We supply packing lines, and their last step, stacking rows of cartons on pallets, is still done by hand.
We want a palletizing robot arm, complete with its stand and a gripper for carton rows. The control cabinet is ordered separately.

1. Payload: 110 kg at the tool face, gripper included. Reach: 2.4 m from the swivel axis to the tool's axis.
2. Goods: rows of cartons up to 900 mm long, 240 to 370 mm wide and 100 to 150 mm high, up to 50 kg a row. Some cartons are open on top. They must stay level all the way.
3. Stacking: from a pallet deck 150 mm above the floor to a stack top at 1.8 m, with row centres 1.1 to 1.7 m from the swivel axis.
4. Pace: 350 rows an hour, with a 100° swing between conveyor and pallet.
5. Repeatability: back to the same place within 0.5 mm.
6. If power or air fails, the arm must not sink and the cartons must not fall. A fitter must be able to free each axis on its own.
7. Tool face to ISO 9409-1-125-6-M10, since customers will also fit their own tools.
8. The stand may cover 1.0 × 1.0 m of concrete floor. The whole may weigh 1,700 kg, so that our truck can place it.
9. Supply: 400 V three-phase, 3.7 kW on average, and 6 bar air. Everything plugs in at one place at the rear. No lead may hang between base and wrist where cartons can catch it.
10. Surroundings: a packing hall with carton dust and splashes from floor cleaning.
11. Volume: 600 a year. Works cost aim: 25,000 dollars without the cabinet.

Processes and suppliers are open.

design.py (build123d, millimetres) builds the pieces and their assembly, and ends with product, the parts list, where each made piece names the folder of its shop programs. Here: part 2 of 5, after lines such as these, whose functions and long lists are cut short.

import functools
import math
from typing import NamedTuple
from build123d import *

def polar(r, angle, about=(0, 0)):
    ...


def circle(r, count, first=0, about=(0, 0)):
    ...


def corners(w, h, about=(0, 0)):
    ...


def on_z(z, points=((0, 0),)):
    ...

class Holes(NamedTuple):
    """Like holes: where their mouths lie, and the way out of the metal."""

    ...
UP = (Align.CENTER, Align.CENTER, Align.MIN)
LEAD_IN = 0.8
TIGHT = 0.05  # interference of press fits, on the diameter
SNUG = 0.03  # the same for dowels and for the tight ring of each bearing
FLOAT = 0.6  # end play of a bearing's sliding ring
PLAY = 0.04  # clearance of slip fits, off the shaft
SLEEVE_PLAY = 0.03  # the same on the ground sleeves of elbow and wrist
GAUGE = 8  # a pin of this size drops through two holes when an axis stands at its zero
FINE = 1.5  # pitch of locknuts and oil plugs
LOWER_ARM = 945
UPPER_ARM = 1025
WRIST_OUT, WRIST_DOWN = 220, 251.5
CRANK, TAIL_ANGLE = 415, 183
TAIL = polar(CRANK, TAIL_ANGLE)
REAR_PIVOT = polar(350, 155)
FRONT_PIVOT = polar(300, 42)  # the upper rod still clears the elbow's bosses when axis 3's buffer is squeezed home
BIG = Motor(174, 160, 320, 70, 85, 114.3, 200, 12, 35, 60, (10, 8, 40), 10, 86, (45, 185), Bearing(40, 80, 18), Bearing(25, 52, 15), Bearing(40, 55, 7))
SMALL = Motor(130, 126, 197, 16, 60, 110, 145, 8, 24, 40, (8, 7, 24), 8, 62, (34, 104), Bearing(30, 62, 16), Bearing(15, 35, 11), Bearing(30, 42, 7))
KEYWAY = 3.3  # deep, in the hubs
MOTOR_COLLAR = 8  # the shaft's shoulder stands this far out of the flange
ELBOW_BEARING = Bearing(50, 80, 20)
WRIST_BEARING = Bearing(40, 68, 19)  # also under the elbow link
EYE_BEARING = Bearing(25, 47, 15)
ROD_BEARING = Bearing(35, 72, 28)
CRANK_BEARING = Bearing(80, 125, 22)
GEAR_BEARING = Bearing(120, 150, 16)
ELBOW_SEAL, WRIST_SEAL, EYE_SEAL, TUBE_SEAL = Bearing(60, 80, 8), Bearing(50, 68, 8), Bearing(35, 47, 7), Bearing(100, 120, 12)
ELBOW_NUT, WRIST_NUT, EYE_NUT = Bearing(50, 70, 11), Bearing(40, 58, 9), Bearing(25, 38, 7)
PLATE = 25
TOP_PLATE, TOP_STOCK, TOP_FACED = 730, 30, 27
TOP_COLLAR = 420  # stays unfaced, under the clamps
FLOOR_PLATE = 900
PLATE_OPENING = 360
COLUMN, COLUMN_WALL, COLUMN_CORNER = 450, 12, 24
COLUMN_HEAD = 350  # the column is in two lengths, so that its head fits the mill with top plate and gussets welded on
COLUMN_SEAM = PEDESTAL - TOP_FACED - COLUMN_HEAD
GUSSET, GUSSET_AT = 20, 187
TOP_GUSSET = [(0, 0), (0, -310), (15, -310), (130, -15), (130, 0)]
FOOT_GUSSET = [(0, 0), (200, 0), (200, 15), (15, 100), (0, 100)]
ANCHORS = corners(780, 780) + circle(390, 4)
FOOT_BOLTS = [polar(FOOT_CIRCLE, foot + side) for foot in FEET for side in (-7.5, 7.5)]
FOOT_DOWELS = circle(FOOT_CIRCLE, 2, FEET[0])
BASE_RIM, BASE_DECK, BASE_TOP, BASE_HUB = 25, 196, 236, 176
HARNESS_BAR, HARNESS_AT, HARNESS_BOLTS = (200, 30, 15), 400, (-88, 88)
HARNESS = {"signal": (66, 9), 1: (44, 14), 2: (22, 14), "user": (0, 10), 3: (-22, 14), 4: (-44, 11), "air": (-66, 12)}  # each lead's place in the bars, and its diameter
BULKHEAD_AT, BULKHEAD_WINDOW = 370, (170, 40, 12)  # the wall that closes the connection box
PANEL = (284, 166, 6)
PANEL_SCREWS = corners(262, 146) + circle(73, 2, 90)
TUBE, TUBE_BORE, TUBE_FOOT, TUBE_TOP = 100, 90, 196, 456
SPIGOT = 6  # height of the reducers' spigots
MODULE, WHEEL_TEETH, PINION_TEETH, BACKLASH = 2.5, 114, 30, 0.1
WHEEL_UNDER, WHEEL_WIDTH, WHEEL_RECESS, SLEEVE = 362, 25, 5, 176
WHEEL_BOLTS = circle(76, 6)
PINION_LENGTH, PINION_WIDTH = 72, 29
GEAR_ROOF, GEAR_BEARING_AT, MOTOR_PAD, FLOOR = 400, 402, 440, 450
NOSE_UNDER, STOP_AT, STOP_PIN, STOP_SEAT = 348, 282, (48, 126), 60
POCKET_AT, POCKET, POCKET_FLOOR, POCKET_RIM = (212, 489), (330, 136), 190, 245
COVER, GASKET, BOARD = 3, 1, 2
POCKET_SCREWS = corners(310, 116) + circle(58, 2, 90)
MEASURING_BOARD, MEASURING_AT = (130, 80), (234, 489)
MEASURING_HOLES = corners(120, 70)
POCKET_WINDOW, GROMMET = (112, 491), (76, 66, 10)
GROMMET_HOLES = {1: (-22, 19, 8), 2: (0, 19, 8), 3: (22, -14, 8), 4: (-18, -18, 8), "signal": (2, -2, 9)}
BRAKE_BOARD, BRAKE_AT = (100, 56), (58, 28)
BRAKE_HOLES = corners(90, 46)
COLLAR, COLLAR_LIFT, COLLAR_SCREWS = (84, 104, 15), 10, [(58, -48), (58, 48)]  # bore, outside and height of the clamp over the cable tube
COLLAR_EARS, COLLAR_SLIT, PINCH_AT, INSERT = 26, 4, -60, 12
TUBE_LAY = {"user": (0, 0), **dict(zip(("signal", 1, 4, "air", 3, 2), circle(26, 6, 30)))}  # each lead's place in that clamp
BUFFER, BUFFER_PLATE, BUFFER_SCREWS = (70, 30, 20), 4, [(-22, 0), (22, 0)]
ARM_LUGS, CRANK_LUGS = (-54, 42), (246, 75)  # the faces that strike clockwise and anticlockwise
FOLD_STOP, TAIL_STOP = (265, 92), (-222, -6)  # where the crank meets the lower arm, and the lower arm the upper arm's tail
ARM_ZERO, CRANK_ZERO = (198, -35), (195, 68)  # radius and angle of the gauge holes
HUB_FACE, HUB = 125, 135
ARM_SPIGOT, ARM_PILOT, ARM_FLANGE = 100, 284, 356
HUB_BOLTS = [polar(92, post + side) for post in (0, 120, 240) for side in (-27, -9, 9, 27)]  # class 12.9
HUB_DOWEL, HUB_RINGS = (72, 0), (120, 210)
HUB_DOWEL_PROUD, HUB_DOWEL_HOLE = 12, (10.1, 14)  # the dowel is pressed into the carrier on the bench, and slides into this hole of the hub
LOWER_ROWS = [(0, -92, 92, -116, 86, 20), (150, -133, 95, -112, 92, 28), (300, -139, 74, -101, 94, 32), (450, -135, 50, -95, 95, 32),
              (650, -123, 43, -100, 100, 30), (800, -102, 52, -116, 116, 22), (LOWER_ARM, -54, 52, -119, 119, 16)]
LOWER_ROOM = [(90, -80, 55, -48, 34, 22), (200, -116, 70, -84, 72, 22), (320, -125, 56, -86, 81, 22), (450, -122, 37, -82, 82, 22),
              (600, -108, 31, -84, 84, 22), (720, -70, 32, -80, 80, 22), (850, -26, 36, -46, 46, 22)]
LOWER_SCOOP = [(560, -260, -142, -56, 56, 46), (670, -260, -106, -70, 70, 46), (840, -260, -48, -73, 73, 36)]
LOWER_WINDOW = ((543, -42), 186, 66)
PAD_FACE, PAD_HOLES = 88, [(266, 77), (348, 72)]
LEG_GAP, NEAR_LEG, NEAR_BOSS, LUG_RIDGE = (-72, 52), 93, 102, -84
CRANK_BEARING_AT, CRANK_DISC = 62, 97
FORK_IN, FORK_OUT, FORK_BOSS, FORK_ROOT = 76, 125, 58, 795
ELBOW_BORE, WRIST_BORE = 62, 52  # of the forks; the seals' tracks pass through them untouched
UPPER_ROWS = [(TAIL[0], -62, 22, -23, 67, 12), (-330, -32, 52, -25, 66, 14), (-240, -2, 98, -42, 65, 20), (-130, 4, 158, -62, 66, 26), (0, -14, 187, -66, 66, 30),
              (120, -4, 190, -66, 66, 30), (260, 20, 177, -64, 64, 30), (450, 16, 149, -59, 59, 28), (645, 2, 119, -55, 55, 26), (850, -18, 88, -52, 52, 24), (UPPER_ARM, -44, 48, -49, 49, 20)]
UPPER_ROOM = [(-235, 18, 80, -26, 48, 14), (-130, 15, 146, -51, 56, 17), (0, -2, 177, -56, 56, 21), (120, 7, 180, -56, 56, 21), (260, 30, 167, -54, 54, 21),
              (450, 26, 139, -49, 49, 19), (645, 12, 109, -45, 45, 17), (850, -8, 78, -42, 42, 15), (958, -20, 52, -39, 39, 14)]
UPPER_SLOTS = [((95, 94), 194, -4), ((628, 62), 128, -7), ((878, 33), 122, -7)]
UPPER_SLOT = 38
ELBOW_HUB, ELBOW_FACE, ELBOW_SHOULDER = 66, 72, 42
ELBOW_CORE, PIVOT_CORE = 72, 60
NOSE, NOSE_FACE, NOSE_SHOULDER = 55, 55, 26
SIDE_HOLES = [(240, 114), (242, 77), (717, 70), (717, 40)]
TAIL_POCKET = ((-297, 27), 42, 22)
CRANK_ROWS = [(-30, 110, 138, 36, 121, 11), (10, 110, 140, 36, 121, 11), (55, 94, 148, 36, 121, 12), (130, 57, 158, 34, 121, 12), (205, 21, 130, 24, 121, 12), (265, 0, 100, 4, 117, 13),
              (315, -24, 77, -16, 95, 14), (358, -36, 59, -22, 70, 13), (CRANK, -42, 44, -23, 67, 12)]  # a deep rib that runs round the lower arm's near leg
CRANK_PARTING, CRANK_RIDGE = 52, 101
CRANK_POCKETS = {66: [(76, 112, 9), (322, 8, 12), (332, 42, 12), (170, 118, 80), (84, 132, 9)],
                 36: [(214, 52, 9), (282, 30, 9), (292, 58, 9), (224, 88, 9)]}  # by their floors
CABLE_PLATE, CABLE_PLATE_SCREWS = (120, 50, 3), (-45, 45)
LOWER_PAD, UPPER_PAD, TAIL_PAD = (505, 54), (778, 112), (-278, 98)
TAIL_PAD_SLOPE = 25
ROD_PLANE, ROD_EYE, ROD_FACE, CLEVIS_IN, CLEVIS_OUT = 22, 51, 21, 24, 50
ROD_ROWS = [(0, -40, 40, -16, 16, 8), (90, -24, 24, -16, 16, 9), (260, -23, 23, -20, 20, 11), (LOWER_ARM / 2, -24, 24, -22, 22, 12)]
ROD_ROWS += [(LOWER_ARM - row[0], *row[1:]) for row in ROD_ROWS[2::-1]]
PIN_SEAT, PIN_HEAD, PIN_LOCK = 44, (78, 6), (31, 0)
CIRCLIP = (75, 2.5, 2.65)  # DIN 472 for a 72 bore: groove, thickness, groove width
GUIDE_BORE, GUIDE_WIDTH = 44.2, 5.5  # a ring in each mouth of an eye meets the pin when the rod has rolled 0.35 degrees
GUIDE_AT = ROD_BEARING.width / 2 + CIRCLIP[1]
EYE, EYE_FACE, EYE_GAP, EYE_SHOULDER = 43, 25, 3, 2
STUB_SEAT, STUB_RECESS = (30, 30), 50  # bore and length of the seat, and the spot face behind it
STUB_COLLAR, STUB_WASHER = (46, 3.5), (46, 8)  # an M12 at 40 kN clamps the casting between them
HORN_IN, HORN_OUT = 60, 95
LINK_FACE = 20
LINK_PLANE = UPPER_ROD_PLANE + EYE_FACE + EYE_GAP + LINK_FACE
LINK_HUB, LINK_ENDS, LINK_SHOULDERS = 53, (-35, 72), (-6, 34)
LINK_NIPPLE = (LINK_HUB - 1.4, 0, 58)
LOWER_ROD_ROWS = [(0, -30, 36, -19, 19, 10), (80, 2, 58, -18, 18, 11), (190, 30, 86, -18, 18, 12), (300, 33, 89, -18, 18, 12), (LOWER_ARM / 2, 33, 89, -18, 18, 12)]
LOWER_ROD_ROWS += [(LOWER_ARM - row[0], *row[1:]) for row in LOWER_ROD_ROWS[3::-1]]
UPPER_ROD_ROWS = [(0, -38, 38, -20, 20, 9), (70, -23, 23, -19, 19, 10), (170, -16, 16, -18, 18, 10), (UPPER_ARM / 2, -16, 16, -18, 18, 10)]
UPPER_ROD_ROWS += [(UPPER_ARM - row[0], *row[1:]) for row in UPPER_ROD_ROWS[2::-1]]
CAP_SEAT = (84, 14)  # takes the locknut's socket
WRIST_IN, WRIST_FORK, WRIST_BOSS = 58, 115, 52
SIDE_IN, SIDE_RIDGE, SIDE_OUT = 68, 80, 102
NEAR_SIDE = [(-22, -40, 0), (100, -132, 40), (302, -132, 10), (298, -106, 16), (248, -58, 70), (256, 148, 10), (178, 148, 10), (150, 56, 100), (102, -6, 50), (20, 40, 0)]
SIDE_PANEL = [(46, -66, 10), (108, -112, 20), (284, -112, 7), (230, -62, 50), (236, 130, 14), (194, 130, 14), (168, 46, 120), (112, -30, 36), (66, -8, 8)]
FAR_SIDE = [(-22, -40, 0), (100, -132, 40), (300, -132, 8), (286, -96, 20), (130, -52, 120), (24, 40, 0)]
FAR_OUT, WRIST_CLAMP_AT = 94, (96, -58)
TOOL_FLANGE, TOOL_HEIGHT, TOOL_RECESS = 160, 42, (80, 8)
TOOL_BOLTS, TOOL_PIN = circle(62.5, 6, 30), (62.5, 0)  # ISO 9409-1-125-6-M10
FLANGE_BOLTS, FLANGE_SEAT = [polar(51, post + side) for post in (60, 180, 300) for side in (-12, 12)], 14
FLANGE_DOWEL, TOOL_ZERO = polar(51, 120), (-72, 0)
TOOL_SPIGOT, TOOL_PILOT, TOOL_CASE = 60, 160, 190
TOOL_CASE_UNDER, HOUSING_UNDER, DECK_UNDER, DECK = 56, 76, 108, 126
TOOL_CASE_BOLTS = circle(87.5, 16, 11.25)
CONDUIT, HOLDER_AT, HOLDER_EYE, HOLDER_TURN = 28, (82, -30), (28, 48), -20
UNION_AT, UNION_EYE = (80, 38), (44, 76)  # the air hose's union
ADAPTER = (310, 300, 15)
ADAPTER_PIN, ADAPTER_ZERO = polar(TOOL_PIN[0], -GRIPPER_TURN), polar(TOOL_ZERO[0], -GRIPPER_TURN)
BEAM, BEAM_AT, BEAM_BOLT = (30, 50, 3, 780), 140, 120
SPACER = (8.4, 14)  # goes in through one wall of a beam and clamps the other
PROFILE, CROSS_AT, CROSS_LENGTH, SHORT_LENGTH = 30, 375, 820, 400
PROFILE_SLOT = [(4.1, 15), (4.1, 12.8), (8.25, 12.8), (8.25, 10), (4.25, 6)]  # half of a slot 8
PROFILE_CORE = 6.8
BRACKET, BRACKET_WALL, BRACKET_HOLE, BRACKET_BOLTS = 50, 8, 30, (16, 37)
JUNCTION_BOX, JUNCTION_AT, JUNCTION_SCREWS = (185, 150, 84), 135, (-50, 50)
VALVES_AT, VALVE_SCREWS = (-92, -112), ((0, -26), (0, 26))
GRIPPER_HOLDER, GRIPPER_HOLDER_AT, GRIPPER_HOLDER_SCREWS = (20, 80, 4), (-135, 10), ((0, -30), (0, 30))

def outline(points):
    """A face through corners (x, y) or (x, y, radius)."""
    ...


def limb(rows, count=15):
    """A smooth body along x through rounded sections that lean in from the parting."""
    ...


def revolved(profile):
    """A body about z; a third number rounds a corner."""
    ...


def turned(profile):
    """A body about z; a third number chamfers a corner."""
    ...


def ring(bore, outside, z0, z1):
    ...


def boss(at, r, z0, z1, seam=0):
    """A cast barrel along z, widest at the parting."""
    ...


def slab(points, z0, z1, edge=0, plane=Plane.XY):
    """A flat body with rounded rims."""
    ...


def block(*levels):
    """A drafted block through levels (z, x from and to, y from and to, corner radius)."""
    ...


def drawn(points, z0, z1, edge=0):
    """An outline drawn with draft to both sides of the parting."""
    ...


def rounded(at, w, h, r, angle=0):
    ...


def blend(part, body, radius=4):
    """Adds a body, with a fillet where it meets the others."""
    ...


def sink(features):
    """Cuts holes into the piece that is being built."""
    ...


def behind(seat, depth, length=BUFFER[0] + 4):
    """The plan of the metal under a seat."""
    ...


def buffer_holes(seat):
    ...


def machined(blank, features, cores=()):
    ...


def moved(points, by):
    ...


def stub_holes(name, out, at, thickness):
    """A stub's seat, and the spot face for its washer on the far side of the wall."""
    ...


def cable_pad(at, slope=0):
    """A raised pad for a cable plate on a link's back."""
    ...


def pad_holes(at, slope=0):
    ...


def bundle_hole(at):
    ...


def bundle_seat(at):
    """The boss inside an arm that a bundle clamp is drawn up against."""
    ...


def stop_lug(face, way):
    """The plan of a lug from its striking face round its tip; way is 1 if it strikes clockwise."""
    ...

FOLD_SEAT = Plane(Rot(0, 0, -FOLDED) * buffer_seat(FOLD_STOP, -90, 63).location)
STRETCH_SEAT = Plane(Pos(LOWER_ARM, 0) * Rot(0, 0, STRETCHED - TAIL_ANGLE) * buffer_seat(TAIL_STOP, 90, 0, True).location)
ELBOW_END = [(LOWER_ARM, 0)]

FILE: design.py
LOWER_ARM_HOLES = [
    Holes("reducer pilot", "seat", "-Z", on_z(-HUB_FACE), ARM_SPIGOT, SPIGOT + 1, opened=86),
    Holes("carrier screws", "tap", "-Z", on_z(-HUB_FACE, HUB_BOLTS), 16, 29),
    Holes("carrier dowel", "ream", "-Z", on_z(-HUB_FACE, [HUB_DOWEL]), *HUB_DOWEL_HOLE),
    Holes("gauge hole", "ream", "-Z", on_z(4 - HUB_FACE, [polar(*ARM_ZERO)]), GAUGE, 16),
    Holes("cap seat", "seat", "-Z", on_z(-FORK_OUT, ELBOW_END), *CAP_SEAT, opened=46),
    Holes("sleeve bore", "seat", "-Z", on_z(CAP_SEAT[1] - FORK_OUT, ELBOW_END), ELBOW_BORE, FORK_OUT - FORK_IN - CAP_SEAT[1], True, 46),
    Holes("crank bearing seat", "seat", "+Z", on_z(NEAR_LEG), CRANK_BEARING.outside, NEAR_LEG - CRANK_BEARING_AT + FLOAT, opened=106),
    Holes("shaft bore", "seat", "+Z", on_z(FORK_OUT, ELBOW_END), ELBOW_BORE, FORK_OUT - FORK_IN, True, 46),
    Holes("lifting and transport holes", "tap", "+Z", on_z(PAD_FACE, PAD_HOLES), 10, 20),
    pad_holes(LOWER_PAD),
    bundle_hole(LOWER_PAD),
    buffer_holes(STRETCH_SEAT),
]


@functools.cache
def lower_arm_skin(stock=0):
    with BuildPart() as part:
        add(limb(LOWER_ROWS))
        blend(part, boss((0, 0), HUB + 3, -HUB_FACE - stock, -30, 180))
        add(boss((0, 0), NEAR_BOSS, -20, NEAR_LEG + stock, 180))
        add(boss((LOWER_ARM, 0), FORK_BOSS, -FORK_OUT - stock, FORK_OUT + stock))
        for plan in (stop_lug(ARM_LUGS[0], 1) + [(196, -104, 20), (100, -50)], stop_lug(ARM_LUGS[1], -1) + [(190, 60, 20), (100, 40)]):
            add(Pos(0, 0, LUG_RIDGE) * drawn(plan, 4 - HUB_FACE - LUG_RIDGE, 8, 3))
        blend(part, drawn([(318, 40), (392, 40), (388, 86, 8), (322, 86, 8)], -45, PAD_FACE, 5))  # lifting pad
        blend(part, drawn([(236, 50), (294, 50), (290, FOLD_STOP[1] + 1, 7), (240, FOLD_STOP[1] + 1, 7)], -45, PAD_FACE, 5))  # transport pad, which the crank's buffer meets
        add(drawn([(400, 36), (432, 36), (430, 68, 6), (402, 68, 6)], -20, PAD_FACE - 4, 4))
        add(drawn(behind(STRETCH_SEAT.offset(-1.5), 34, 52), -PAD_FACE, PAD_FACE + 10, 4))  # a beam under the buffer, from wall to wall
        add(slab(behind(STRETCH_SEAT, 8, BUFFER[1] + 4), -BUFFER[0] / 2 - 2, BUFFER[0] / 2 + 2))
        blend(part, cable_pad(LOWER_PAD))
    return part.part


def lower_arm_cores():
    z0, z1 = LEG_GAP
    leg_gap = drawn([(-190, -200, 45), (140, -200, 45), (140, 200, 45), (-190, 200, 45)], z0, z1, 36)
    fork_gap = drawn([(FORK_ROOT, -170, 40), (1060, -170, 40), (1060, 120, 40), (FORK_ROOT, 120, 40)], -FORK_IN, FORK_IN, 30)
    window = drawn(rounded(LOWER_WINDOW[0], LOWER_WINDOW[1] + 5, LOWER_WINDOW[2] + 5, 24), -140, 140)
    return [limb(LOWER_ROOM) - bundle_seat(LOWER_PAD), limb(LOWER_SCOOP, 6), leg_gap, fork_gap, window, boss((0, 0), 57, 20, 135), boss((0, 0), 47, -165, -20)]


def make_lower_arm():
    return machined(lower_arm_skin(), LOWER_ARM_HOLES, lower_arm_cores())


def clevis_holes(at):
    return [Holes("pin bore", "seat", "+Z", on_z(ROD_PLANE + CLEVIS_OUT, [at]), PIN_SEAT, 2 * CLEVIS_OUT, True),
            Holes("lock screw", "tap", "+Z", on_z(ROD_PLANE + CLEVIS_OUT, moved([PIN_LOCK], at)), 6, 13)]


CRANK_HOLES = [
    Holes("reducer pilot", "seat", "+Z", on_z(HUB_FACE), ARM_SPIGOT, SPIGOT + 1),
    Holes("carrier screws", "tap", "+Z", on_z(HUB_FACE, HUB_BOLTS), 16, HUB_FACE - CRANK_DISC, True),
    Holes("carrier dowel", "ream", "+Z", on_z(HUB_FACE, [HUB_DOWEL]), *HUB_DOWEL_HOLE),
    Holes("gauge hole", "ream", "+Z", on_z(HUB_FACE - 2, [polar(*CRANK_ZERO)]), GAUGE, 16),
    *clevis_holes((CRANK, 0)),
    buffer_holes(FOLD_SEAT),
]
JOURNAL_END, JOURNAL_SHOULDER = CRANK_BEARING_AT - 2, CRANK_BEARING_AT + CRANK_BEARING.width


@functools.cache
def crank_skin(stock=0):
    r = (CRANK_BEARING.bore + SNUG) / 2 + stock
    hub = turned([(0, CRANK_DISC), (22, CRANK_DISC, 4), (24, JOURNAL_END - stock), (r, JOURNAL_END - stock, LEAD_IN), (r, JOURNAL_SHOULDER - stock), (46, JOURNAL_SHOULDER - stock),
                  (47, CRANK_DISC, 2), (HUB + 1, CRANK_DISC, 3), (HUB, HUB_FACE + stock), (0, HUB_FACE + stock)])
    web = stop_lug(CRANK_LUGS[1], -1) + [(200, 116, 40), (284, 30, 20), (120, -80, 60), polar(HUB - 6, 284)] + stop_lug(CRANK_LUGS[0], 1)[::-1] + [(60, -60), (60, 60)]
    with BuildPart() as part:
        with Locations((0, 0, CRANK_PARTING)):
            add(limb([(x, y0, y1, z0 - CRANK_PARTING, z1 - CRANK_PARTING, corner) for x, y0, y1, z0, z1, corner in CRANK_ROWS], 17))
            add(boss((CRANK, 0), ROD_EYE + 2, ROD_PLANE - CLEVIS_OUT - stock - CRANK_PARTING, ROD_PLANE + CLEVIS_OUT + stock - CRANK_PARTING))
            add(Pos(CRANK_ROWS[0][0], 124) * revolved([(0, -17), (15.5, -17, 10), (16, 0), (14.2, 70, 10), (0, 70)]))
        add([hub, Pos(0, 0, CRANK_RIDGE) * drawn(web, CRANK_DISC + 0.5 - CRANK_RIDGE, HUB_FACE - 2 - CRANK_RIDGE, 3)])
        add(slab(behind(FOLD_SEAT, 30), FOLD_SEAT.origin.Z - BUFFER[1] / 2 - 1, FOLD_SEAT.origin.Z + BUFFER[1] / 2 + 1))
    return part.part


def crank_cores():
    return [Pos(0, 0, ROD_PLANE) * drawn([(490, 100), (354, 100), (354, 26, 30), (240, -26), (240, -120), (490, -120)], -CLEVIS_IN, CLEVIS_IN)]


def crank_pockets():
    """They leave the rib an H in section."""
    return [Pos(0, 0, floor + 75 * side) * drawn(plan, *sorted((-75 * side, 10 * side)), 5) for side, (floor, plan) in zip((1, -1), CRANK_POCKETS.items())]


def make_crank():
    return machined(crank_skin(), CRANK_HOLES, crank_cores() + crank_pockets())


def bearing_pair(at, bearing, faces, shoulders, cored=0):
    """Two bearing seats back to back; the shoulder between them is cored or drilled."""
    seats = [Holes("bearing seat", "seat", out, on_z(face, at), bearing.outside - SNUG, abs(face - floor), opened=cored) for out, face, floor in zip(("-Z", "+Z"), faces, shoulders)]
    return seats if cored else [*seats, Holes("shoulder bore", "recess", "+Z", on_z(shoulders[1], at), bearing.outside - 7, shoulders[1] - shoulders[0], True)]


UPPER_ARM_HOLES = [
    *bearing_pair([(0, 0)], ELBOW_BEARING, (-ELBOW_FACE, ELBOW_FACE), (-ELBOW_SHOULDER, ELBOW_SHOULDER), ELBOW_CORE - 4),
    *bearing_pair([(UPPER_ARM, 0)], WRIST_BEARING, (-NOSE_FACE, NOSE_FACE), (-NOSE_SHOULDER, NOSE_SHOULDER), PIVOT_CORE - 4),
    *clevis_holes(TAIL),
    Holes("equipment holes", "tap", "+Z", on_z(65, SIDE_HOLES[:2]) + on_z(55, SIDE_HOLES[2:]), 12, 13, True),
    Holes("grease nipple", "tap", "+Y", [(UPPER_ARM, NOSE, 0)], 6, NOSE - PIVOT_CORE / 2, True),
    pad_holes(UPPER_PAD),
    bundle_hole(UPPER_PAD),
    pad_holes(TAIL_PAD, TAIL_PAD_SLOPE),
]


@functools.cache
def upper_arm_skin(stock=0):
    with BuildPart() as part:
        add(limb(UPPER_ROWS, 19))
        blend(part, drawn([(-120, 30), (-44, -44, 20), (36, -52, 20), (235, 40), (0, 60)], -60, 60, 14))  # the web that carries the hub
        blend(part, boss((0, 0), ELBOW_HUB, -ELBOW_FACE - stock, ELBOW_FACE + stock))
        add(boss((UPPER_ARM, 0), NOSE, -NOSE_FACE - stock, NOSE_FACE + stock))
        blend(part, boss(TAIL, ROD_EYE + 2, ROD_PLANE - CLEVIS_OUT - stock, ROD_PLANE + CLEVIS_OUT + stock, 180))
        blend(part, cable_pad(UPPER_PAD))
        blend(part, cable_pad(TAIL_PAD, TAIL_PAD_SLOPE))
        add(Pos(*TAIL_STOP) * Rot(-90, 0, 0) * block((0, -20, 20, -36, 36, 4), (16, -26, 26, -40, 40, 8)))  # meets the lower arm's buffer
        add(Pos(0, 0, 70) * drawn(rounded(*TAIL_POCKET, 8, 15), -12, 10, 3), mode=Mode.SUBTRACT)
    return part.part


def upper_arm_cores():
    with BuildPart() as room:
        add(limb(UPPER_ROOM))
        Cylinder(ELBOW_HUB - 8, 200, mode=Mode.SUBTRACT)
        add(bundle_seat(UPPER_PAD), mode=Mode.SUBTRACT)
    slots = [drawn(rounded(at, length + 3, UPPER_SLOT + 3, UPPER_SLOT, angle), -100, 100) for at, length, angle in UPPER_SLOTS]
    clevis = drawn([(-490, 90), (-356, 90), (-354, -8, 30), (-250, -50), (-250, -130), (-490, -130)], ROD_PLANE - CLEVIS_IN, ROD_PLANE + CLEVIS_IN)
    cable_in = slab(rounded((150, 0), 130, 64, 32), -50, 80, plane=Plane.XZ)
    return [room.part, *slots, clevis, cable_in, boss((0, 0), ELBOW_CORE / 2, -105, 105), boss((UPPER_ARM, 0), PIVOT_CORE / 2, -90, 90)]


def make_upper_arm():
    return machined(upper_arm_skin(), UPPER_ARM_HOLES, upper_arm_cores())


def rod_skin(rows, eye, face):
    with BuildPart() as part:
        add(limb(rows, 27))
        blend(part, [boss((0, 0), eye, -face, face, 180), boss((rows[-1][0], 0), eye, -face, face)])
    return part.part


ROD_ENDS = [(0, 0), (LOWER_ARM, 0)]
PARALLEL_ROD_HOLES = [
    Holes("bearing seats", "seat", "+Z", on_z(ROD_FACE, ROD_ENDS), ROD_BEARING.outside - SNUG, ROD_FACE + ROD_BEARING.width / 2),
    Holes("guide ring seats", "seat", "-Z", on_z(-ROD_FACE, ROD_ENDS), ROD_BEARING.outside - SNUG, ROD_FACE - GUIDE_AT),
    Holes("shoulder bores", "recess", "-Z", on_z(-GUIDE_AT, ROD_ENDS), ROD_BEARING.outside - 8, GUIDE_AT - ROD_BEARING.width / 2, True),
]
LOWER_ROD_HOLES = bearing_pair(ROD_ENDS, EYE_BEARING, (-EYE_FACE, EYE_FACE), (-EYE_SHOULDER, EYE_SHOULDER))
UPPER_ROD_HOLES = bearing_pair([(0, 0), (UPPER_ARM, 0)], EYE_BEARING, (-EYE_FACE, EYE_FACE), (-EYE_SHOULDER, EYE_SHOULDER))


def make_parallel_rod():
    with BuildPart() as part:
        add(rod_skin(ROD_ROWS, ROD_EYE, ROD_FACE))
        sink(PARALLEL_ROD_HOLES)
        with Locations(*on_z(ROD_BEARING.width / 2, ROD_ENDS)):
            Cylinder(CIRCLIP[0] / 2, CIRCLIP[2], align=UP, mode=Mode.SUBTRACT)
    return part.part


def make_lower_levelling_rod():
    return machined(rod_skin(LOWER_ROD_ROWS, EYE, EYE_FACE), LOWER_ROD_HOLES)


def make_upper_levelling_rod():
    return machined(rod_skin(UPPER_ROD_ROWS, EYE, EYE_FACE), UPPER_ROD_HOLES)


ELBOW_LINK_HOLES = [
    Holes("cap seat", "seat", "+Z", on_z(LINK_ENDS[1]), *CAP_SEAT, opened=PIVOT_CORE - 4),
    *bearing_pair([(0, 0)], WRIST_BEARING, (LINK_ENDS[0], LINK_ENDS[1] - CAP_SEAT[1]), LINK_SHOULDERS, PIVOT_CORE - 4),
    *stub_holes("rear stub", "+Z", (*REAR_PIVOT, LINK_FACE), 2 * LINK_FACE),
    *stub_holes("front stub", "-Z", (*FRONT_PIVOT, -LINK_FACE), 2 * LINK_FACE),
    Holes("grease nipple", "tap", "+X", [LINK_NIPPLE], 6, 18, True),
]


def elbow_link_skin(stock=0):
    triangle = outline([(0, 0), FRONT_PIVOT, REAR_PIVOT])
    hub = boss((0, 0), LINK_HUB, LINK_ENDS[0] - stock, LINK_ENDS[1] + stock)
    with BuildSketch() as rim:
        add(triangle)
        offset(amount=20)
    with BuildPart() as part:
        add(drawn(rim.sketch, -15, 15, 7))
        blend(part, [boss(at, EYE, -LINK_FACE - stock, LINK_FACE + stock) for at in (REAR_PIVOT, FRONT_PIVOT)] + [hub])
        windows = []
        for z, inset, corner in ((-16, 9, 26), (-6, 20, 15), (0, 21, 14), (6, 20, 15), (16, 9, 26)):
            with BuildSketch(Plane.XY.offset(z), mode=Mode.PRIVATE) as window:
                add(triangle)
                offset(amount=-inset, kind=Kind.INTERSECTION)
                fillet(window.vertices().sort_by(Axis.Y)[0], corner + 110)
                fillet([window.vertices().sort_by(Axis.X)[k] for k in (0, -1)], corner)
            windows.append(window.sketch)
        add(loft(windows, ruled=True, mode=Mode.PRIVATE) - boss((0, 0), LINK_HUB + 6, -20, 20), mode=Mode.SUBTRACT)
    return part.part


def elbow_link_cores():
    return [boss((0, 0), PIVOT_CORE / 2, LINK_ENDS[0] - 33, LINK_ENDS[1] + 33)]


def make_elbow_link():
    return machined(elbow_link_skin(), ELBOW_LINK_HOLES, elbow_link_cores())


def on_tool_axis(height, points=((0, 0),)):
    """Points round axis 4, in the wrist housing's coordinates."""
    return [(WRIST_OUT + x, height - WRIST_DOWN, -y) for x, y in points]

WRIST_HOUSING_HOLES = [
    *[hole for out, side in (("+Z", 1), ("-Z", -1)) for hole in (
        Holes("cap seat", "seat", out, on_z(side * WRIST_FORK), *CAP_SEAT),
        Holes("shaft bore", "seat", out, on_z(side * (WRIST_FORK - CAP_SEAT[1])), WRIST_BORE, WRIST_FORK - WRIST_IN - CAP_SEAT[1], True))],
    *stub_holes("stub", "+Z", (*FRONT_PIVOT, HORN_OUT), HORN_OUT - HORN_IN),
    Holes("bundle clamp stud", "tap", "-Z", on_z(-FAR_OUT, [WRIST_CLAMP_AT]), 8, 13),
    Holes("reducer pilot", "seat", "-Y", on_tool_axis(HOUSING_UNDER), TOOL_PILOT, DECK_UNDER - HOUSING_UNDER, opened=102),
    Holes("motor pilot", "seat", "-Y", on_tool_axis(DECK_UNDER), SMALL.pilot, DECK - DECK_UNDER, True, 102),
    Holes("case screws", "tap", "-Y", on_tool_axis(HOUSING_UNDER, TOOL_CASE_BOLTS), 8, 18),
    Holes("motor screws", "tap", "-Y", on_tool_axis(DECK_UNDER, circle(SMALL.circle / 2, 4, 45)), 8, DECK - DECK_UNDER, True),  # above the oil; tapped through from below
    Holes("holder screws", "tap", "+Y", on_tool_axis(DECK - 3, [HOLDER_AT, UNION_AT]), 6, 12),
    Holes("filler seat", "recess", "+X", on_tool_axis(DECK_UNDER + 1, [(110, 0)]), 24, 4),
    Holes("oil way", "drill", "+X", on_tool_axis(DECK_UNDER + 1, [(106, 0)]), 8, 52, True),
    Holes("filler", "tap", "+X", on_tool_axis(DECK_UNDER + 1, [(106, 0)]), 16, 15, pitch=FINE),
]


@functools.cache
def wrist_housing_skin(stock=0):
    tool = Plane((WRIST_OUT, -WRIST_DOWN, 0), x_dir=(1, 0, 0), z_dir=(0, 1, 0))
    neck = [(176, 120), (252, 120), *moved([(32, 0), (-40, 0)], FRONT_PIVOT)]
    floor = [(-126, -SIDE_OUT + 3, 10), (102, -SIDE_OUT + 3, 48), (102, SIDE_OUT - 3, 48), (-126, SIDE_OUT - 3, 10)]
    pivot_boss = boss((0, 0), WRIST_BOSS + 0.5, WRIST_IN + 1 - SIDE_RIDGE, WRIST_FORK + 1 + stock - SIDE_RIDGE)
    with BuildPart() as part:
        with Locations((0, 0, SIDE_RIDGE)):
            add(drawn(NEAR_SIDE, SIDE_IN - SIDE_RIDGE, SIDE_OUT - SIDE_RIDGE, 6))
        add(Pos(0, 0, SIDE_OUT + 1) * drawn(SIDE_PANEL, -13, 20, 6), mode=Mode.SUBTRACT)
        with Locations((0, 0, SIDE_RIDGE - 1)):
            add(drawn(neck, SIDE_IN + 2 - SIDE_RIDGE, HORN_OUT - 5 - SIDE_RIDGE, 5))
            add(boss(FRONT_PIVOT, EYE + 0.5, HORN_IN + 1 - SIDE_RIDGE, HORN_OUT + 1 + stock - SIDE_RIDGE))
            add(pivot_boss)
        add([Pos(0, 0, -SIDE_RIDGE) * drawn(FAR_SIDE, SIDE_RIDGE - FAR_OUT, SIDE_RIDGE - SIDE_IN, 6), Pos(0, 0, 1 - SIDE_RIDGE) * Rot(180, 0, 0) * pivot_boss])
        add(slab(floor, DECK_UNDER - 2, DECK - 3, 6, tool))
        add(slab([(44, -86), (108, -134), (124, -130), (52, -74)], -SIDE_IN - 8, SIDE_IN + 8))  # cross web
        with Locations(tool.offset(HOUSING_UNDER - stock)):
            Cylinder(TOOL_CASE / 2 + 1, DECK_UNDER + 4 - HOUSING_UNDER + stock, align=UP)
        add(slab(rounded((0, 0), SMALL.square + 2, SMALL.square + 2, 34), DECK_UNDER, DECK + stock, plane=tool))
        with Locations(Plane(on_tool_axis(DECK_UNDER + 1, [(85, 0)])[0], z_dir=(1, 0, 0))):
            Cylinder(15, 24, align=UP)
    return part.part


def wrist_housing_cores(overhang=30):
    room = revolved([(0, HOUSING_UNDER - overhang), (76, HOUSING_UNDER - overhang), (76, DECK_UNDER - 4), (51, DECK_UNDER - 4), (51, DECK + 30), (0, DECK + 30)])
    return [Pos(WRIST_OUT, -WRIST_DOWN) * Rot(-90, 0, 0) * room]


def make_wrist_housing():
    return machined(wrist_housing_skin(), WRIST_HOUSING_HOLES, wrist_housing_cores())


# ---------------------------------------------------------------- turned pieces
# Profiles run (radius, z, chamfer) from the lower end, up the outside and back down the inside.

ELBOW_STACK = ELBOW_SHOULDER + ELBOW_BEARING.width
WRIST_STACK = NOSE_SHOULDER + WRIST_BEARING.width
EYE_STACK = EYE_SHOULDER + EYE_BEARING.width
LINK_STACK = (LINK_PLANE + LINK_SHOULDERS[0] - WRIST_BEARING.width, LINK_PLANE + LINK_SHOULDERS[1] + WRIST_BEARING.width)
PULLER_GAP, PULLER_COLLAR = 2, (4, 3)  # a puller's hooks go behind each sleeve's collar
ELBOW_NUT_AT = FORK_OUT - CAP_SEAT[1] + PULLER_GAP + PULLER_COLLAR[1]
WRIST_NUT_AT = WRIST_FORK - CAP_SEAT[1] + PULLER_GAP + PULLER_COLLAR[1]
ELBOW_TRACK, WRIST_TRACK = ELBOW_FACE + 1, NOSE_FACE + 1  # where the seals' tracks end
EYE_MIDDLE = EYE_GAP + EYE_FACE

ELBOW_SHAFT = [(0, -ELBOW_NUT_AT - 12), (ELBOW_BEARING.bore / 2, -ELBOW_NUT_AT - 12, 1.2), (ELBOW_BEARING.bore / 2, ELBOW_STACK), (ELBOW_SEAL.bore / 2, ELBOW_STACK, 1),
               (ELBOW_SEAL.bore / 2, ELBOW_TRACK), ((ELBOW_BORE + TIGHT) / 2, ELBOW_TRACK + 2),
               ((ELBOW_BORE + TIGHT) / 2, FORK_OUT), (40, FORK_OUT, 0.5), (40, FORK_OUT + 8, 1), (WRIST_SEAL.bore / 2, FORK_OUT + 8), (WRIST_SEAL.bore / 2, LINK_STACK[0], 1),
               (WRIST_BEARING.bore / 2, LINK_STACK[0]), (WRIST_BEARING.bore / 2, LINK_STACK[1] + 11, 1.2), (0, LINK_STACK[1] + 11)]
WRIST_SHAFT = [(0, -WRIST_NUT_AT - 11), (WRIST_BEARING.bore / 2, -WRIST_NUT_AT - 11, 1.2), (WRIST_BEARING.bore / 2, WRIST_STACK), (WRIST_SEAL.bore / 2, WRIST_STACK, 1),
               (WRIST_SEAL.bore / 2, WRIST_TRACK), ((WRIST_BORE + TIGHT) / 2, WRIST_TRACK + 2),
               ((WRIST_BORE + TIGHT) / 2, WRIST_FORK - CAP_SEAT[1]), (31, WRIST_FORK - CAP_SEAT[1], 0.5), (31, WRIST_FORK - 4, 1), (0, WRIST_FORK - 4)]
STUB_END = EYE_MIDDLE + EYE_STACK + 9
STUB = [(0, 1 - STUB_SEAT[1]), ((STUB_SEAT[0] + TIGHT) / 2, 1 - STUB_SEAT[1], 1), ((STUB_SEAT[0] + TIGHT) / 2, 0), (STUB_COLLAR[0] / 2, 0, 0.3), (STUB_COLLAR[0] / 2, STUB_COLLAR[1], 1),
        (EYE_SEAL.bore / 2, STUB_COLLAR[1]), (EYE_SEAL.bore / 2, EYE_MIDDLE - EYE_STACK, 0.5),
        (EYE_BEARING.bore / 2, EYE_MIDDLE - EYE_STACK), (EYE_BEARING.bore / 2, STUB_END, 1.2), (0, STUB_END)]
STUB_HOLES = [Holes("stub screw", "tap", "-Z", on_z(1 - STUB_SEAT[1]), 12, 19)]
COUNTERSINK = 13.5  # radius, for an M12 to ISO 10642
WASHER = [(6.75, 0), (STUB_WASHER[0] / 2, 0, 0.5), (STUB_WASHER[0] / 2, STUB_WASHER[1], 1), (COUNTERSINK, STUB_WASHER[1]), (6.75, STUB_WASHER[1] - COUNTERSINK + 6.75)]
GUIDE_RING = [(GUIDE_BORE / 2, 0, 0.5), ((ROD_BEARING.outside + PLAY) / 2, 0, 0.5), ((ROD_BEARING.outside + PLAY) / 2, GUIDE_WIDTH, 0.5), (GUIDE_BORE / 2, GUIDE_WIDTH, 0.5)]
ELBOW_THREADS = [(ELBOW_NUT.bore, ELBOW_SHAFT[0][1], 3 - ELBOW_NUT_AT), (WRIST_NUT.bore, ELBOW_SHAFT[-1][1], LINK_STACK[1] - 3)]
WRIST_THREADS = [(WRIST_NUT.bore, WRIST_SHAFT[0][1], 3 - WRIST_NUT_AT)]
STUB_THREADS = [(EYE_NUT.bore, STUB_END, EYE_MIDDLE + EYE_STACK - 3)]
PIN_END, PIN_TOP, CUP_END = 6 - CLEVIS_OUT, CLEVIS_OUT + PIN_HEAD[1], -CLEVIS_OUT - 3
ROD_PIN = [(0, PIN_END), (ROD_BEARING.bore / 2, PIN_END, 1), (ROD_BEARING.bore / 2, ROD_BEARING.width / 2), ((PIN_SEAT - PLAY) / 2, ROD_BEARING.width / 2, 0.8), ((PIN_SEAT - PLAY) / 2, CLEVIS_OUT),
           (PIN_HEAD[0] / 2, CLEVIS_OUT), (PIN_HEAD[0] / 2, PIN_TOP, 1.5), (0, PIN_TOP)]
ROD_PIN_HOLES = [Holes("puller thread", "tap", "+Z", on_z(PIN_TOP), 16, 20), Holes("cup screw", "tap", "-Z", on_z(PIN_END), 12, 26),
                 Holes("lock screw", "drill", "+Z", on_z(PIN_TOP, [PIN_LOCK]), 6.6, PIN_HEAD[1], True)]
PIN_CUP = [(6.75, CUP_END), ((PIN_SEAT - PLAY) / 2, CUP_END, 1), ((PIN_SEAT - PLAY) / 2, -ROD_BEARING.width / 2, 0.8), ((ROD_BEARING.bore + 0.06) / 2, -ROD_BEARING.width / 2, 0.5),
           ((ROD_BEARING.bore + 0.06) / 2, PIN_END - 1.5), (6.75, PIN_END - 1.5)]
STOP = [(0, -STOP_PIN[1]), (STOP_PIN[0] / 2 - 1, -STOP_PIN[1], 2), ((STOP_PIN[0] - PLAY) / 2, -60), ((STOP_PIN[0] - PLAY) / 2, STOP_SEAT, 1), (0, STOP_SEAT)]  # bends in a crash at speed, and is then renewed
STOP_HOLES = [Holes("screw", "tap", "+Z", on_z(STOP_SEAT), 12, 27)]
CABLE_TUBE = [(TUBE_BORE / 2, TUBE_FOOT, 1), ((TUBE + 2 * TIGHT) / 2, TUBE_FOOT, 1), ((TUBE + 2 * TIGHT) / 2, BASE_TOP - 4), (TUBE / 2, BASE_TOP), (TUBE / 2, TUBE_TOP, 1.5), (TUBE_BORE / 2, TUBE_TOP, 1)]
CENTRING_RING = [(30, -ADAPTER[2], 0.5), ((TOOL_RECESS[0] + 2 * TIGHT) / 2, -ADAPTER[2], 1), ((TOOL_RECESS[0] + 2 * TIGHT) / 2, -2), ((TOOL_RECESS[0] - PLAY) / 2, -1),
                 ((TOOL_RECESS[0] - PLAY) / 2, SPIGOT, 1), (30, SPIGOT, 0.5)]
TOOL = [(0, TOOL_RECESS[1]), (TOOL_RECESS[0] / 2, TOOL_RECESS[1]), (TOOL_RECESS[0] / 2, 0, 0.8), (TOOL_FLANGE / 2, 0, 1.5), (TOOL_FLANGE / 2, TOOL_HEIGHT, 1.5),
        (TOOL_SPIGOT / 2, TOOL_HEIGHT, 0.8), (TOOL_SPIGOT / 2, TOOL_HEIGHT - SPIGOT - 1), (0, TOOL_HEIGHT - SPIGOT - 1)]
TOOL = [(max(p[0], 12.5), *p[1:]) for p in TOOL]
TOOL_HOLES = [Holes("tool screws", "tap", "-Z", on_z(0, TOOL_BOLTS), 10, 20), Holes("pin hole", "ream", "-Z", on_z(0, [TOOL_PIN]), 10, TOOL_HEIGHT, True),
              Holes("carrier dowel", "ream", "-Z", on_z(0, [FLANGE_DOWEL]), 8 - SNUG, TOOL_HEIGHT, True), Holes("gauge hole", "ream", "-Z", on_z(0, [TOOL_ZERO]), GAUGE, TOOL_HEIGHT, True),
              Holes("screw seats", "recess", "-Z", on_z(0, FLANGE_BOLTS), 17.5, FLANGE_SEAT),
              Holes("carrier screws", "drill", "-Z", on_z(FLANGE_SEAT, FLANGE_BOLTS), 11, TOOL_HEIGHT - FLANGE_SEAT, True)]
WHEEL_TIP, PINION_TIP = MODULE * (WHEEL_TEETH / 2 + 1), MODULE * (PINION_TEETH / 2 + 1)
WHEEL_SHOULDER = GEAR_BEARING_AT - WHEEL_UNDER
WHEEL = [(52, WHEEL_RECESS), (SLEEVE / 2, WHEEL_RECESS), (SLEEVE / 2, 0, 0.8), (WHEEL_TIP, 0), (WHEEL_TIP, WHEEL_WIDTH), (64, WHEEL_WIDTH), (64, WHEEL_SHOULDER),
         ((GEAR_BEARING.bore + SNUG) / 2, WHEEL_SHOULDER), ((GEAR_BEARING.bore + SNUG) / 2, WHEEL_SHOULDER + GEAR_BEARING.width, 1), (52, WHEEL_SHOULDER + GEAR_BEARING.width, 0.5)]
WHEEL_HOLES = [Holes("sleeve screws", "drill", "-Z", on_z(WHEEL_RECESS, WHEEL_BOLTS), 9, WHEEL_WIDTH - WHEEL_RECESS, True)]
PINION_SEAT = PINION_LENGTH - (BIG.shaft_length - MOTOR_COLLAR) - 1
PINION = [(24, 0, 0.5), (PINION_TIP, 0), (PINION_TIP, PINION_WIDTH), (28, PINION_WIDTH), (28, PINION_LENGTH, 1), (BIG.shaft / 2, PINION_LENGTH, 0.8), (BIG.shaft / 2, PINION_SEAT), (24, PINION_SEAT)]


def sleeve(shaft, track, fork, step, length):
    """It slides in the fork's leg and on the shaft, on assembly paste, so that all the locknut's force clamps the cones on their spacer. Its collar also keeps the shaft from walking out."""
    inside, outside, rim = (shaft + SLEEVE_PLAY) / 2, (fork - SLEEVE_PLAY) / 2, fork / 2 + PULLER_COLLAR[0]
    return [(inside, 0, 0.5), (rim, 0, 0.5), (rim, PULLER_COLLAR[1], 0.3), (outside, PULLER_COLLAR[1]), (outside, step - 2), (track / 2, step), (track / 2, length, 0.8), (inside, length, 0.5)]


def cone_spacer(shaft, core, length):
    """Its length sets the preload, 2 to 4 kN: it is ground to the gap measured between the seated cones, less 0.02. The hub's core keeps it near the middle until the shaft is in."""
    inside, outside = shaft / 2 + 0.1, core / 2 - 3
    return [(inside, 0, 1), (outside, 0, 3.5), (outside, length, 3.5), (inside, length, 1)]


def cap(seat, depth, brim, height):
    """A pivot's cap: its brim lies on z = 0, its skirt is pressed into the bore."""
    r = (seat + 2 * TIGHT) / 2
    return [(0, height - 3), (r - 3, height - 3), (r - 3, -depth), (r, -depth, 0.8), (r, 0), (brim / 2, 0), (brim / 2, height, 2), (0, height)]


ELBOW_SLEEVE = sleeve(ELBOW_BEARING.bore, ELBOW_SEAL.bore, ELBOW_BORE, ELBOW_NUT_AT - ELBOW_TRACK, ELBOW_NUT_AT - ELBOW_STACK)
WRIST_SLEEVE = sleeve(WRIST_BEARING.bore, WRIST_SEAL.bore, WRIST_BORE, WRIST_NUT_AT - WRIST_TRACK, WRIST_NUT_AT - WRIST_STACK)
ELBOW_SPACER = cone_spacer(ELBOW_BEARING.bore, ELBOW_CORE, 2 * ELBOW_SHOULDER)
WRIST_SPACER = cone_spacer(WRIST_BEARING.bore, PIVOT_CORE, 2 * NOSE_SHOULDER)
FORK_CAP = cap(CAP_SEAT[0], 9, 98, 7)
EYE_CAP = cap(EYE_BEARING.outside - SNUG, 7, 73, 5)


def make_elbow_shaft():
    return turned(ELBOW_SHAFT)


def make_wrist_shaft():
    return turned(WRIST_SHAFT)


def make_stub_shaft():
    return machined(turned(STUB), STUB_HOLES)


def make_stub_washer():
    return turned(WASHER)


def make_guide_ring():
    return turned(GUIDE_RING)


def make_rod_pin():
    return machined(turned(ROD_PIN), ROD_PIN_HOLES)


def make_pin_cup():
    return turned(PIN_CUP)


def make_stop_pin():
    return machined(turned(STOP), STOP_HOLES)


def make_cable_tube():
    return turned(CABLE_TUBE)


def make_centring_ring():
    return turned(CENTRING_RING)


def make_tool_flange():
    return machined(turned(TOOL), TOOL_HOLES)


def make_elbow_sleeve():
    return turned(ELBOW_SLEEVE)


def make_wrist_sleeve():
    return turned(WRIST_SLEEVE)


def make_elbow_spacer():
    return turned(ELBOW_SPACER)


def make_wrist_spacer():
    return turned(WRIST_SPACER)


def make_fork_cap():
    return turned(FORK_CAP)


def make_eye_cap():
    return turned(EYE_CAP)


def tooth_gaps(teeth):
    """The gaps of an involute spur gear with a tooth on +x."""
    pitch = MODULE * teeth / 2
    base, root = pitch * math.cos(math.radians(20)), pitch - 1.25 * MODULE
    involute = lambda r: math.tan(math.acos(base / r)) - math.acos(base / r)
    half = lambda r: math.degrees((math.pi * MODULE / 2 + BACKLASH) / (2 * pitch) + involute(max(r, base)) - involute(pitch))
    radii = [root + MODULE * 2.4 * k / 5 for k in range(6)]
    with BuildSketch() as gap:
        with BuildLine():
            flanks = [Spline([polar(r, 180 / teeth + side * half(r)) for r in radii]) for side in (-1, 1)]
            Line(flanks[0] @ 0, flanks[1] @ 0)
            Line(flanks[0] @ 1, flanks[1] @ 1)
        make_face()
    return [Rot(0, 0, 360 * k / teeth) * gap.face() for k in range(teeth)]


def make_centre_gear():
    with BuildPart() as part:
        add(machined(turned(WHEEL), WHEEL_HOLES))
        extrude(Sketch(tooth_gaps(WHEEL_TEETH)), amount=WHEEL_WIDTH, dir=(0, 0, 1), mode=Mode.SUBTRACT)
    return part.part


def keyway(motor, z0, z1):
    top = motor.shaft / 2 + KEYWAY
    return slab(corners(top, motor.key[0], (top / 2, 0)), z0, z1)


def make_pinion():
    with BuildPart() as part:
        add(turned(PINION))
        extrude(Sketch(tooth_gaps(PINION_TEETH)), amount=PINION_WIDTH, dir=(0, 0, 1), mode=Mode.SUBTRACT)
        add(keyway(BIG, PINION_SEAT, PINION_LENGTH), mode=Mode.SUBTRACT)
    return part.part


# ---------------------------------------------------------------- plate, sheet and sections


def plate(shape, thickness, *holes):
    """A flat piece with round holes, each set given as (diameter, places)."""
    shape = outline(shape) if isinstance(shape, list) else shape
    with BuildPart() as part:
        with BuildSketch():
            add(shape)
            for d, places in holes:
                with Locations(*places):
                    Circle(d / 2, mode=Mode.SUBTRACT)
        extrude(amount=thickness)
    return part.part


def in_plan(features):
    return [(h.d, [p[:2] for p in h.at]) for h in features]


def make_floor_plate():
    return plate(rounded((0, 0), FLOOR_PLATE, FLOOR_PLATE, 30), PLATE, (26, ANCHORS), (PLATE_OPENING, [(0, 0)]))


TOP_PLATE_HOLES = [Holes("foot bolts", "drill", "+Z", on_z(TOP_FACED, FOOT_BOLTS), 28, TOP_FACED, True), Holes("foot dowels", "ream", "+Z", on_z(TOP_FACED, FOOT_DOWELS), 16 - SNUG, TOP_FACED, True)]


def top_plate_blank():
    return plate(rounded((0, 0), TOP_PLATE, TOP_PLATE, 20), TOP_STOCK, (PLATE_OPENING, [(0, 0)]))


def make_top_plate():
    """The robot's seat: welded to column head and gussets, stress-relieved, and then faced flat within 0.2 across the feet."""
    return machined(top_plate_blank(), TOP_PLATE_HOLES, [ring(TOP_COLLAR, 2 * TOP_PLATE, TOP_FACED, TOP_STOCK)])


def square_tube(length):
    with BuildPart() as part:
        with BuildSketch():
            RectangleRounded(COLUMN, COLUMN, COLUMN_CORNER)
            offset(amount=-COLUMN_WALL, mode=Mode.SUBTRACT)
        extrude(amount=length)
    return part.part


def make_column():
    return square_tube(COLUMN_SEAM - PLATE)


def make_column_head():
    return square_tube(COLUMN_HEAD)


def make_top_gusset():
    return plate(TOP_GUSSET, GUSSET)


def make_foot_gusset():
    return plate(FOOT_GUSSET, GUSSET)


POWER_SOCKET, POWER_SCREWS = (-62, -34), corners(103, 32)  # size 16B bulkhead housing
ROUND_SOCKETS, AIR_INLET, EARTH = [(-100, 30), (-66, 30)], (-32, 30), (-8, 56)
GUARD, GUARD_AT, GUARD_SCREWS = (122, 60, 10), (62, -34), [(-28, 18), (28, -18)]
GUARD_WELLS = [(28 * k - 42, 0) for k in range(4)]
BUTTONS = moved(GUARD_WELLS, GUARD_AT)
PANEL_HOLES = [Holes("socket screws", "tap", "+Z", on_z(PANEL[2], moved(POWER_SCREWS, POWER_SOCKET)), 4, PANEL[2], True),
               Holes("board posts", "tap", "+Z", on_z(PANEL[2], moved(BRAKE_HOLES, BRAKE_AT)), 3, PANEL[2], True),
               Holes("guard screws", "tap", "+Z", on_z(PANEL[2], moved(GUARD_SCREWS, GUARD_AT)), 6, PANEL[2], True)]


def make_connector_plate():
    with BuildPart() as part:
        add(plate(rounded((0, 0), *PANEL[:2], 8), PANEL[2], (6.6, [*PANEL_SCREWS, EARTH]), (20.5, [*ROUND_SOCKETS, AIR_INLET]), (12.4, BUTTONS), *in_plan(PANEL_HOLES)))
        extrude(rounded(POWER_SOCKET, 86, 36, 3), amount=PANEL[2], mode=Mode.SUBTRACT)
    return part.part


def make_connector_gasket():
    with BuildPart() as part:
        add(plate(rounded((0, 0), *PANEL[:2], 8), GASKET, (6.6, PANEL_SCREWS)))
        extrude(rounded((0, 0), PANEL[0] - 42, PANEL[1] - 40, 4), amount=GASKET, mode=Mode.SUBTRACT)
    return part.part


def make_button_guard():
    """Each brake release button lies 4 deep in a well of its own, which only a fingertip enters."""
    return plate(rounded((0, 0), *GUARD[:2], 8), GUARD[2], (18, GUARD_WELLS), (7.5, GUARD_SCREWS))


def make_board_cover():
    return plate(rounded((0, 0), POCKET[0] - 2, POCKET[1] - 2, 10), COVER, (6.6, POCKET_SCREWS))


def make_cover_gasket():
    with BuildPart() as part:
        add(plate(rounded((0, 0), POCKET[0] - 2, POCKET[1] - 2, 10), GASKET, (6.6, POCKET_SCREWS)))
        extrude(rounded((0, 0), POCKET[0] - 38, POCKET[1] - 38, 8), amount=GASKET, mode=Mode.SUBTRACT)
    return part.part


def make_cable_plate():
    return plate(rounded((0, 0), *CABLE_PLATE[:2], 6), CABLE_PLATE[2], (6.6, [(x, 0) for x in CABLE_PLATE_SCREWS]), (6, corners(50, 32)), (9, [(0, 0)]))


def make_pocket_grommet():
    """Closes the board pocket's window round the leads; it is slit to each hole with a knife."""
    w, h, thickness = GROMMET
    return plate(rounded((0, 0), w + 3, h + 3, 21.5), thickness, *[(d, [(x, y)]) for x, y, d in GROMMET_HOLES.values()])  # without the slits


def make_box_grommet():
    """Closes the connection box's wall round the leads; it is slit to each hole with a knife."""
    w, h, r = BULKHEAD_WINDOW
    return plate(rounded((0, 0), w + 2, h + 2, r + 1), GROMMET[2], *[(d, [(x, 0)]) for x, d in HARNESS.values()])  # without the slits


HARNESS_BAR_HOLES = [Holes("bolts", "drill", "+Y", [(x, 0, HARNESS_BAR[2] / 2) for x in HARNESS_BOLTS], 6.6, HARNESS_BAR[1], True)]


def harness_bar_blank():
    length, height, thickness = HARNESS_BAR
    return plate(rounded((0, -height / 2), length, height, 2), thickness, *[(d, [(x, 0)]) for x, d in HARNESS.values()])


def make_harness_bar():
    """Two of these grip the leads, each over a turn of rubber tape, and keep the twist of axis 1 off the sockets."""
    return machined(harness_bar_blank(), HARNESS_BAR_HOLES)


COLLAR_HOLES = [Holes("pinch screw", "drill", "-Y", [(PINCH_AT, -COLLAR_EARS / 2, COLLAR[2] / 2)], 6.6, COLLAR_EARS, True),
                Holes("screws", "drill", "+Z", on_z(COLLAR[2], COLLAR_SCREWS), 9, COLLAR[2] + 1, True)]


def harness_collar_blank():
    bore, outside, height = COLLAR
    x, y = COLLAR_SCREWS[1]
    with BuildSketch() as shape:
        Circle(outside / 2)
        add(outline([(10, -outside / 2 + 8), (x - 8, -y - 13, 10), (x + 13, -y - 13, 10), (x + 13, y + 13, 10), (x - 8, y + 13, 10), (10, outside / 2 - 8)]))
        with Locations((PINCH_AT + 4, 0)):
            RectangleRounded(26, COLLAR_EARS, 2)
            Rectangle(40, COLLAR_SLIT, mode=Mode.SUBTRACT)
        Circle(bore / 2, mode=Mode.SUBTRACT)
    return plate(shape.sketch, height)


def make_harness_collar():
    """It turns the leads with the frame, bears their weight and keeps them off the tube's rim; they twist between it and the harness bars."""
    return machined(harness_collar_blank(), COLLAR_HOLES)


def make_collar_insert():
    """The collar squeezes it round the leads; it is slit to each hole with a knife."""
    with BuildSketch() as disc:
        Circle(COLLAR[0] / 2)
    return plate(disc.sketch, INSERT, *[(HARNESS[lead][1], [at]) for lead, at in TUBE_LAY.items()])  # without the slits


def make_measuring_board():
    return plate(corners(*MEASURING_BOARD), BOARD, (3.2, MEASURING_HOLES))


def make_brake_release_board():
    return plate(corners(*BRAKE_BOARD), BOARD, (3.2, BRAKE_HOLES))


BEAM_BOLTS = corners(2 * BEAM_AT, 2 * BEAM_BOLT)
ADAPTER_HOLES = [Holes("centring ring seat", "seat", "+Z", on_z(ADAPTER[2]), TOOL_RECESS[0], ADAPTER[2], True),
                 Holes("dowel seat", "ream", "+Z", on_z(ADAPTER[2], [ADAPTER_PIN]), 10 - SNUG, ADAPTER[2], True),
                 Holes("valve screws", "tap", "+Z", on_z(ADAPTER[2], moved(VALVE_SCREWS, VALVES_AT)), 6, ADAPTER[2], True),
                 Holes("holder screws", "tap", "+Z", on_z(ADAPTER[2], moved(GRIPPER_HOLDER_SCREWS, GRIPPER_HOLDER_AT)), 6, ADAPTER[2], True)]


def adapter_blank():
    return plate(rounded((0, 0), *ADAPTER[:2], 12), ADAPTER[2], (11, [*TOOL_BOLTS, *BEAM_BOLTS, ADAPTER_ZERO]))


def make_adapter_plate():
    return machined(adapter_blank(), ADAPTER_HOLES)


CROSS_BOLTS = [(y, z) for y in (-CROSS_AT, CROSS_AT) for z in BRACKET_BOLTS] + [(JUNCTION_AT + y, BRACKET_HOLE) for y in JUNCTION_SCREWS]
BEAM_HOLES = [Holes("plate bolts", "drill", "+Z", [(0, y, BEAM[1]) for y in (-BEAM_BOLT, BEAM_BOLT)], 9, BEAM[2] + 2, True),
              Holes("long spacers", "drill", "-Z", [(0, y, 0) for y in (-BEAM_BOLT, BEAM_BOLT)], SPACER[1] + 0.5, BEAM[2] + 4, True),
              Holes("bracket and box bolts", "drill", "-X", [(-BEAM[0] / 2, y, z) for y, z in CROSS_BOLTS], 9, BEAM[2] + 2, True),
              Holes("short spacers", "drill", "+X", [(BEAM[0] / 2, y, z) for y, z in CROSS_BOLTS], SPACER[1] + 0.5, BEAM[2] + 4, True)]


def make_beam():
    w, h, wall, length = BEAM
    with BuildPart() as part:
        with BuildSketch(Plane.XZ):
            with Locations((0, h / 2)):
                RectangleRounded(w, h, 1.5 * wall)
            offset(amount=-wall, mode=Mode.SUBTRACT)
        extrude(amount=length / 2, both=True)
        sink(BEAM_HOLES)
    return part.part


def profile_outline():
    side = [(PROFILE / 2 - 1.5, PROFILE / 2), *PROFILE_SLOT]
    side += [(-x, y) for x, y in side[::-1]]
    return [p for c, s in ((1, 0), (0, 1), (-1, 0), (0, -1)) for p in [(x * c - y * s, x * s + y * c) for x, y in side]]


def slotted_profile(length):
    with BuildPart() as part:
        with BuildSketch(Plane.YZ):
            Polygon(*profile_outline(), align=None)
            Circle(PROFILE_CORE / 2, mode=Mode.SUBTRACT)
        extrude(amount=length / 2, both=True)
    return part.part


def make_cross_profile():
    return slotted_profile(CROSS_LENGTH)


def make_short_profile():
    return slotted_profile(SHORT_LENGTH)
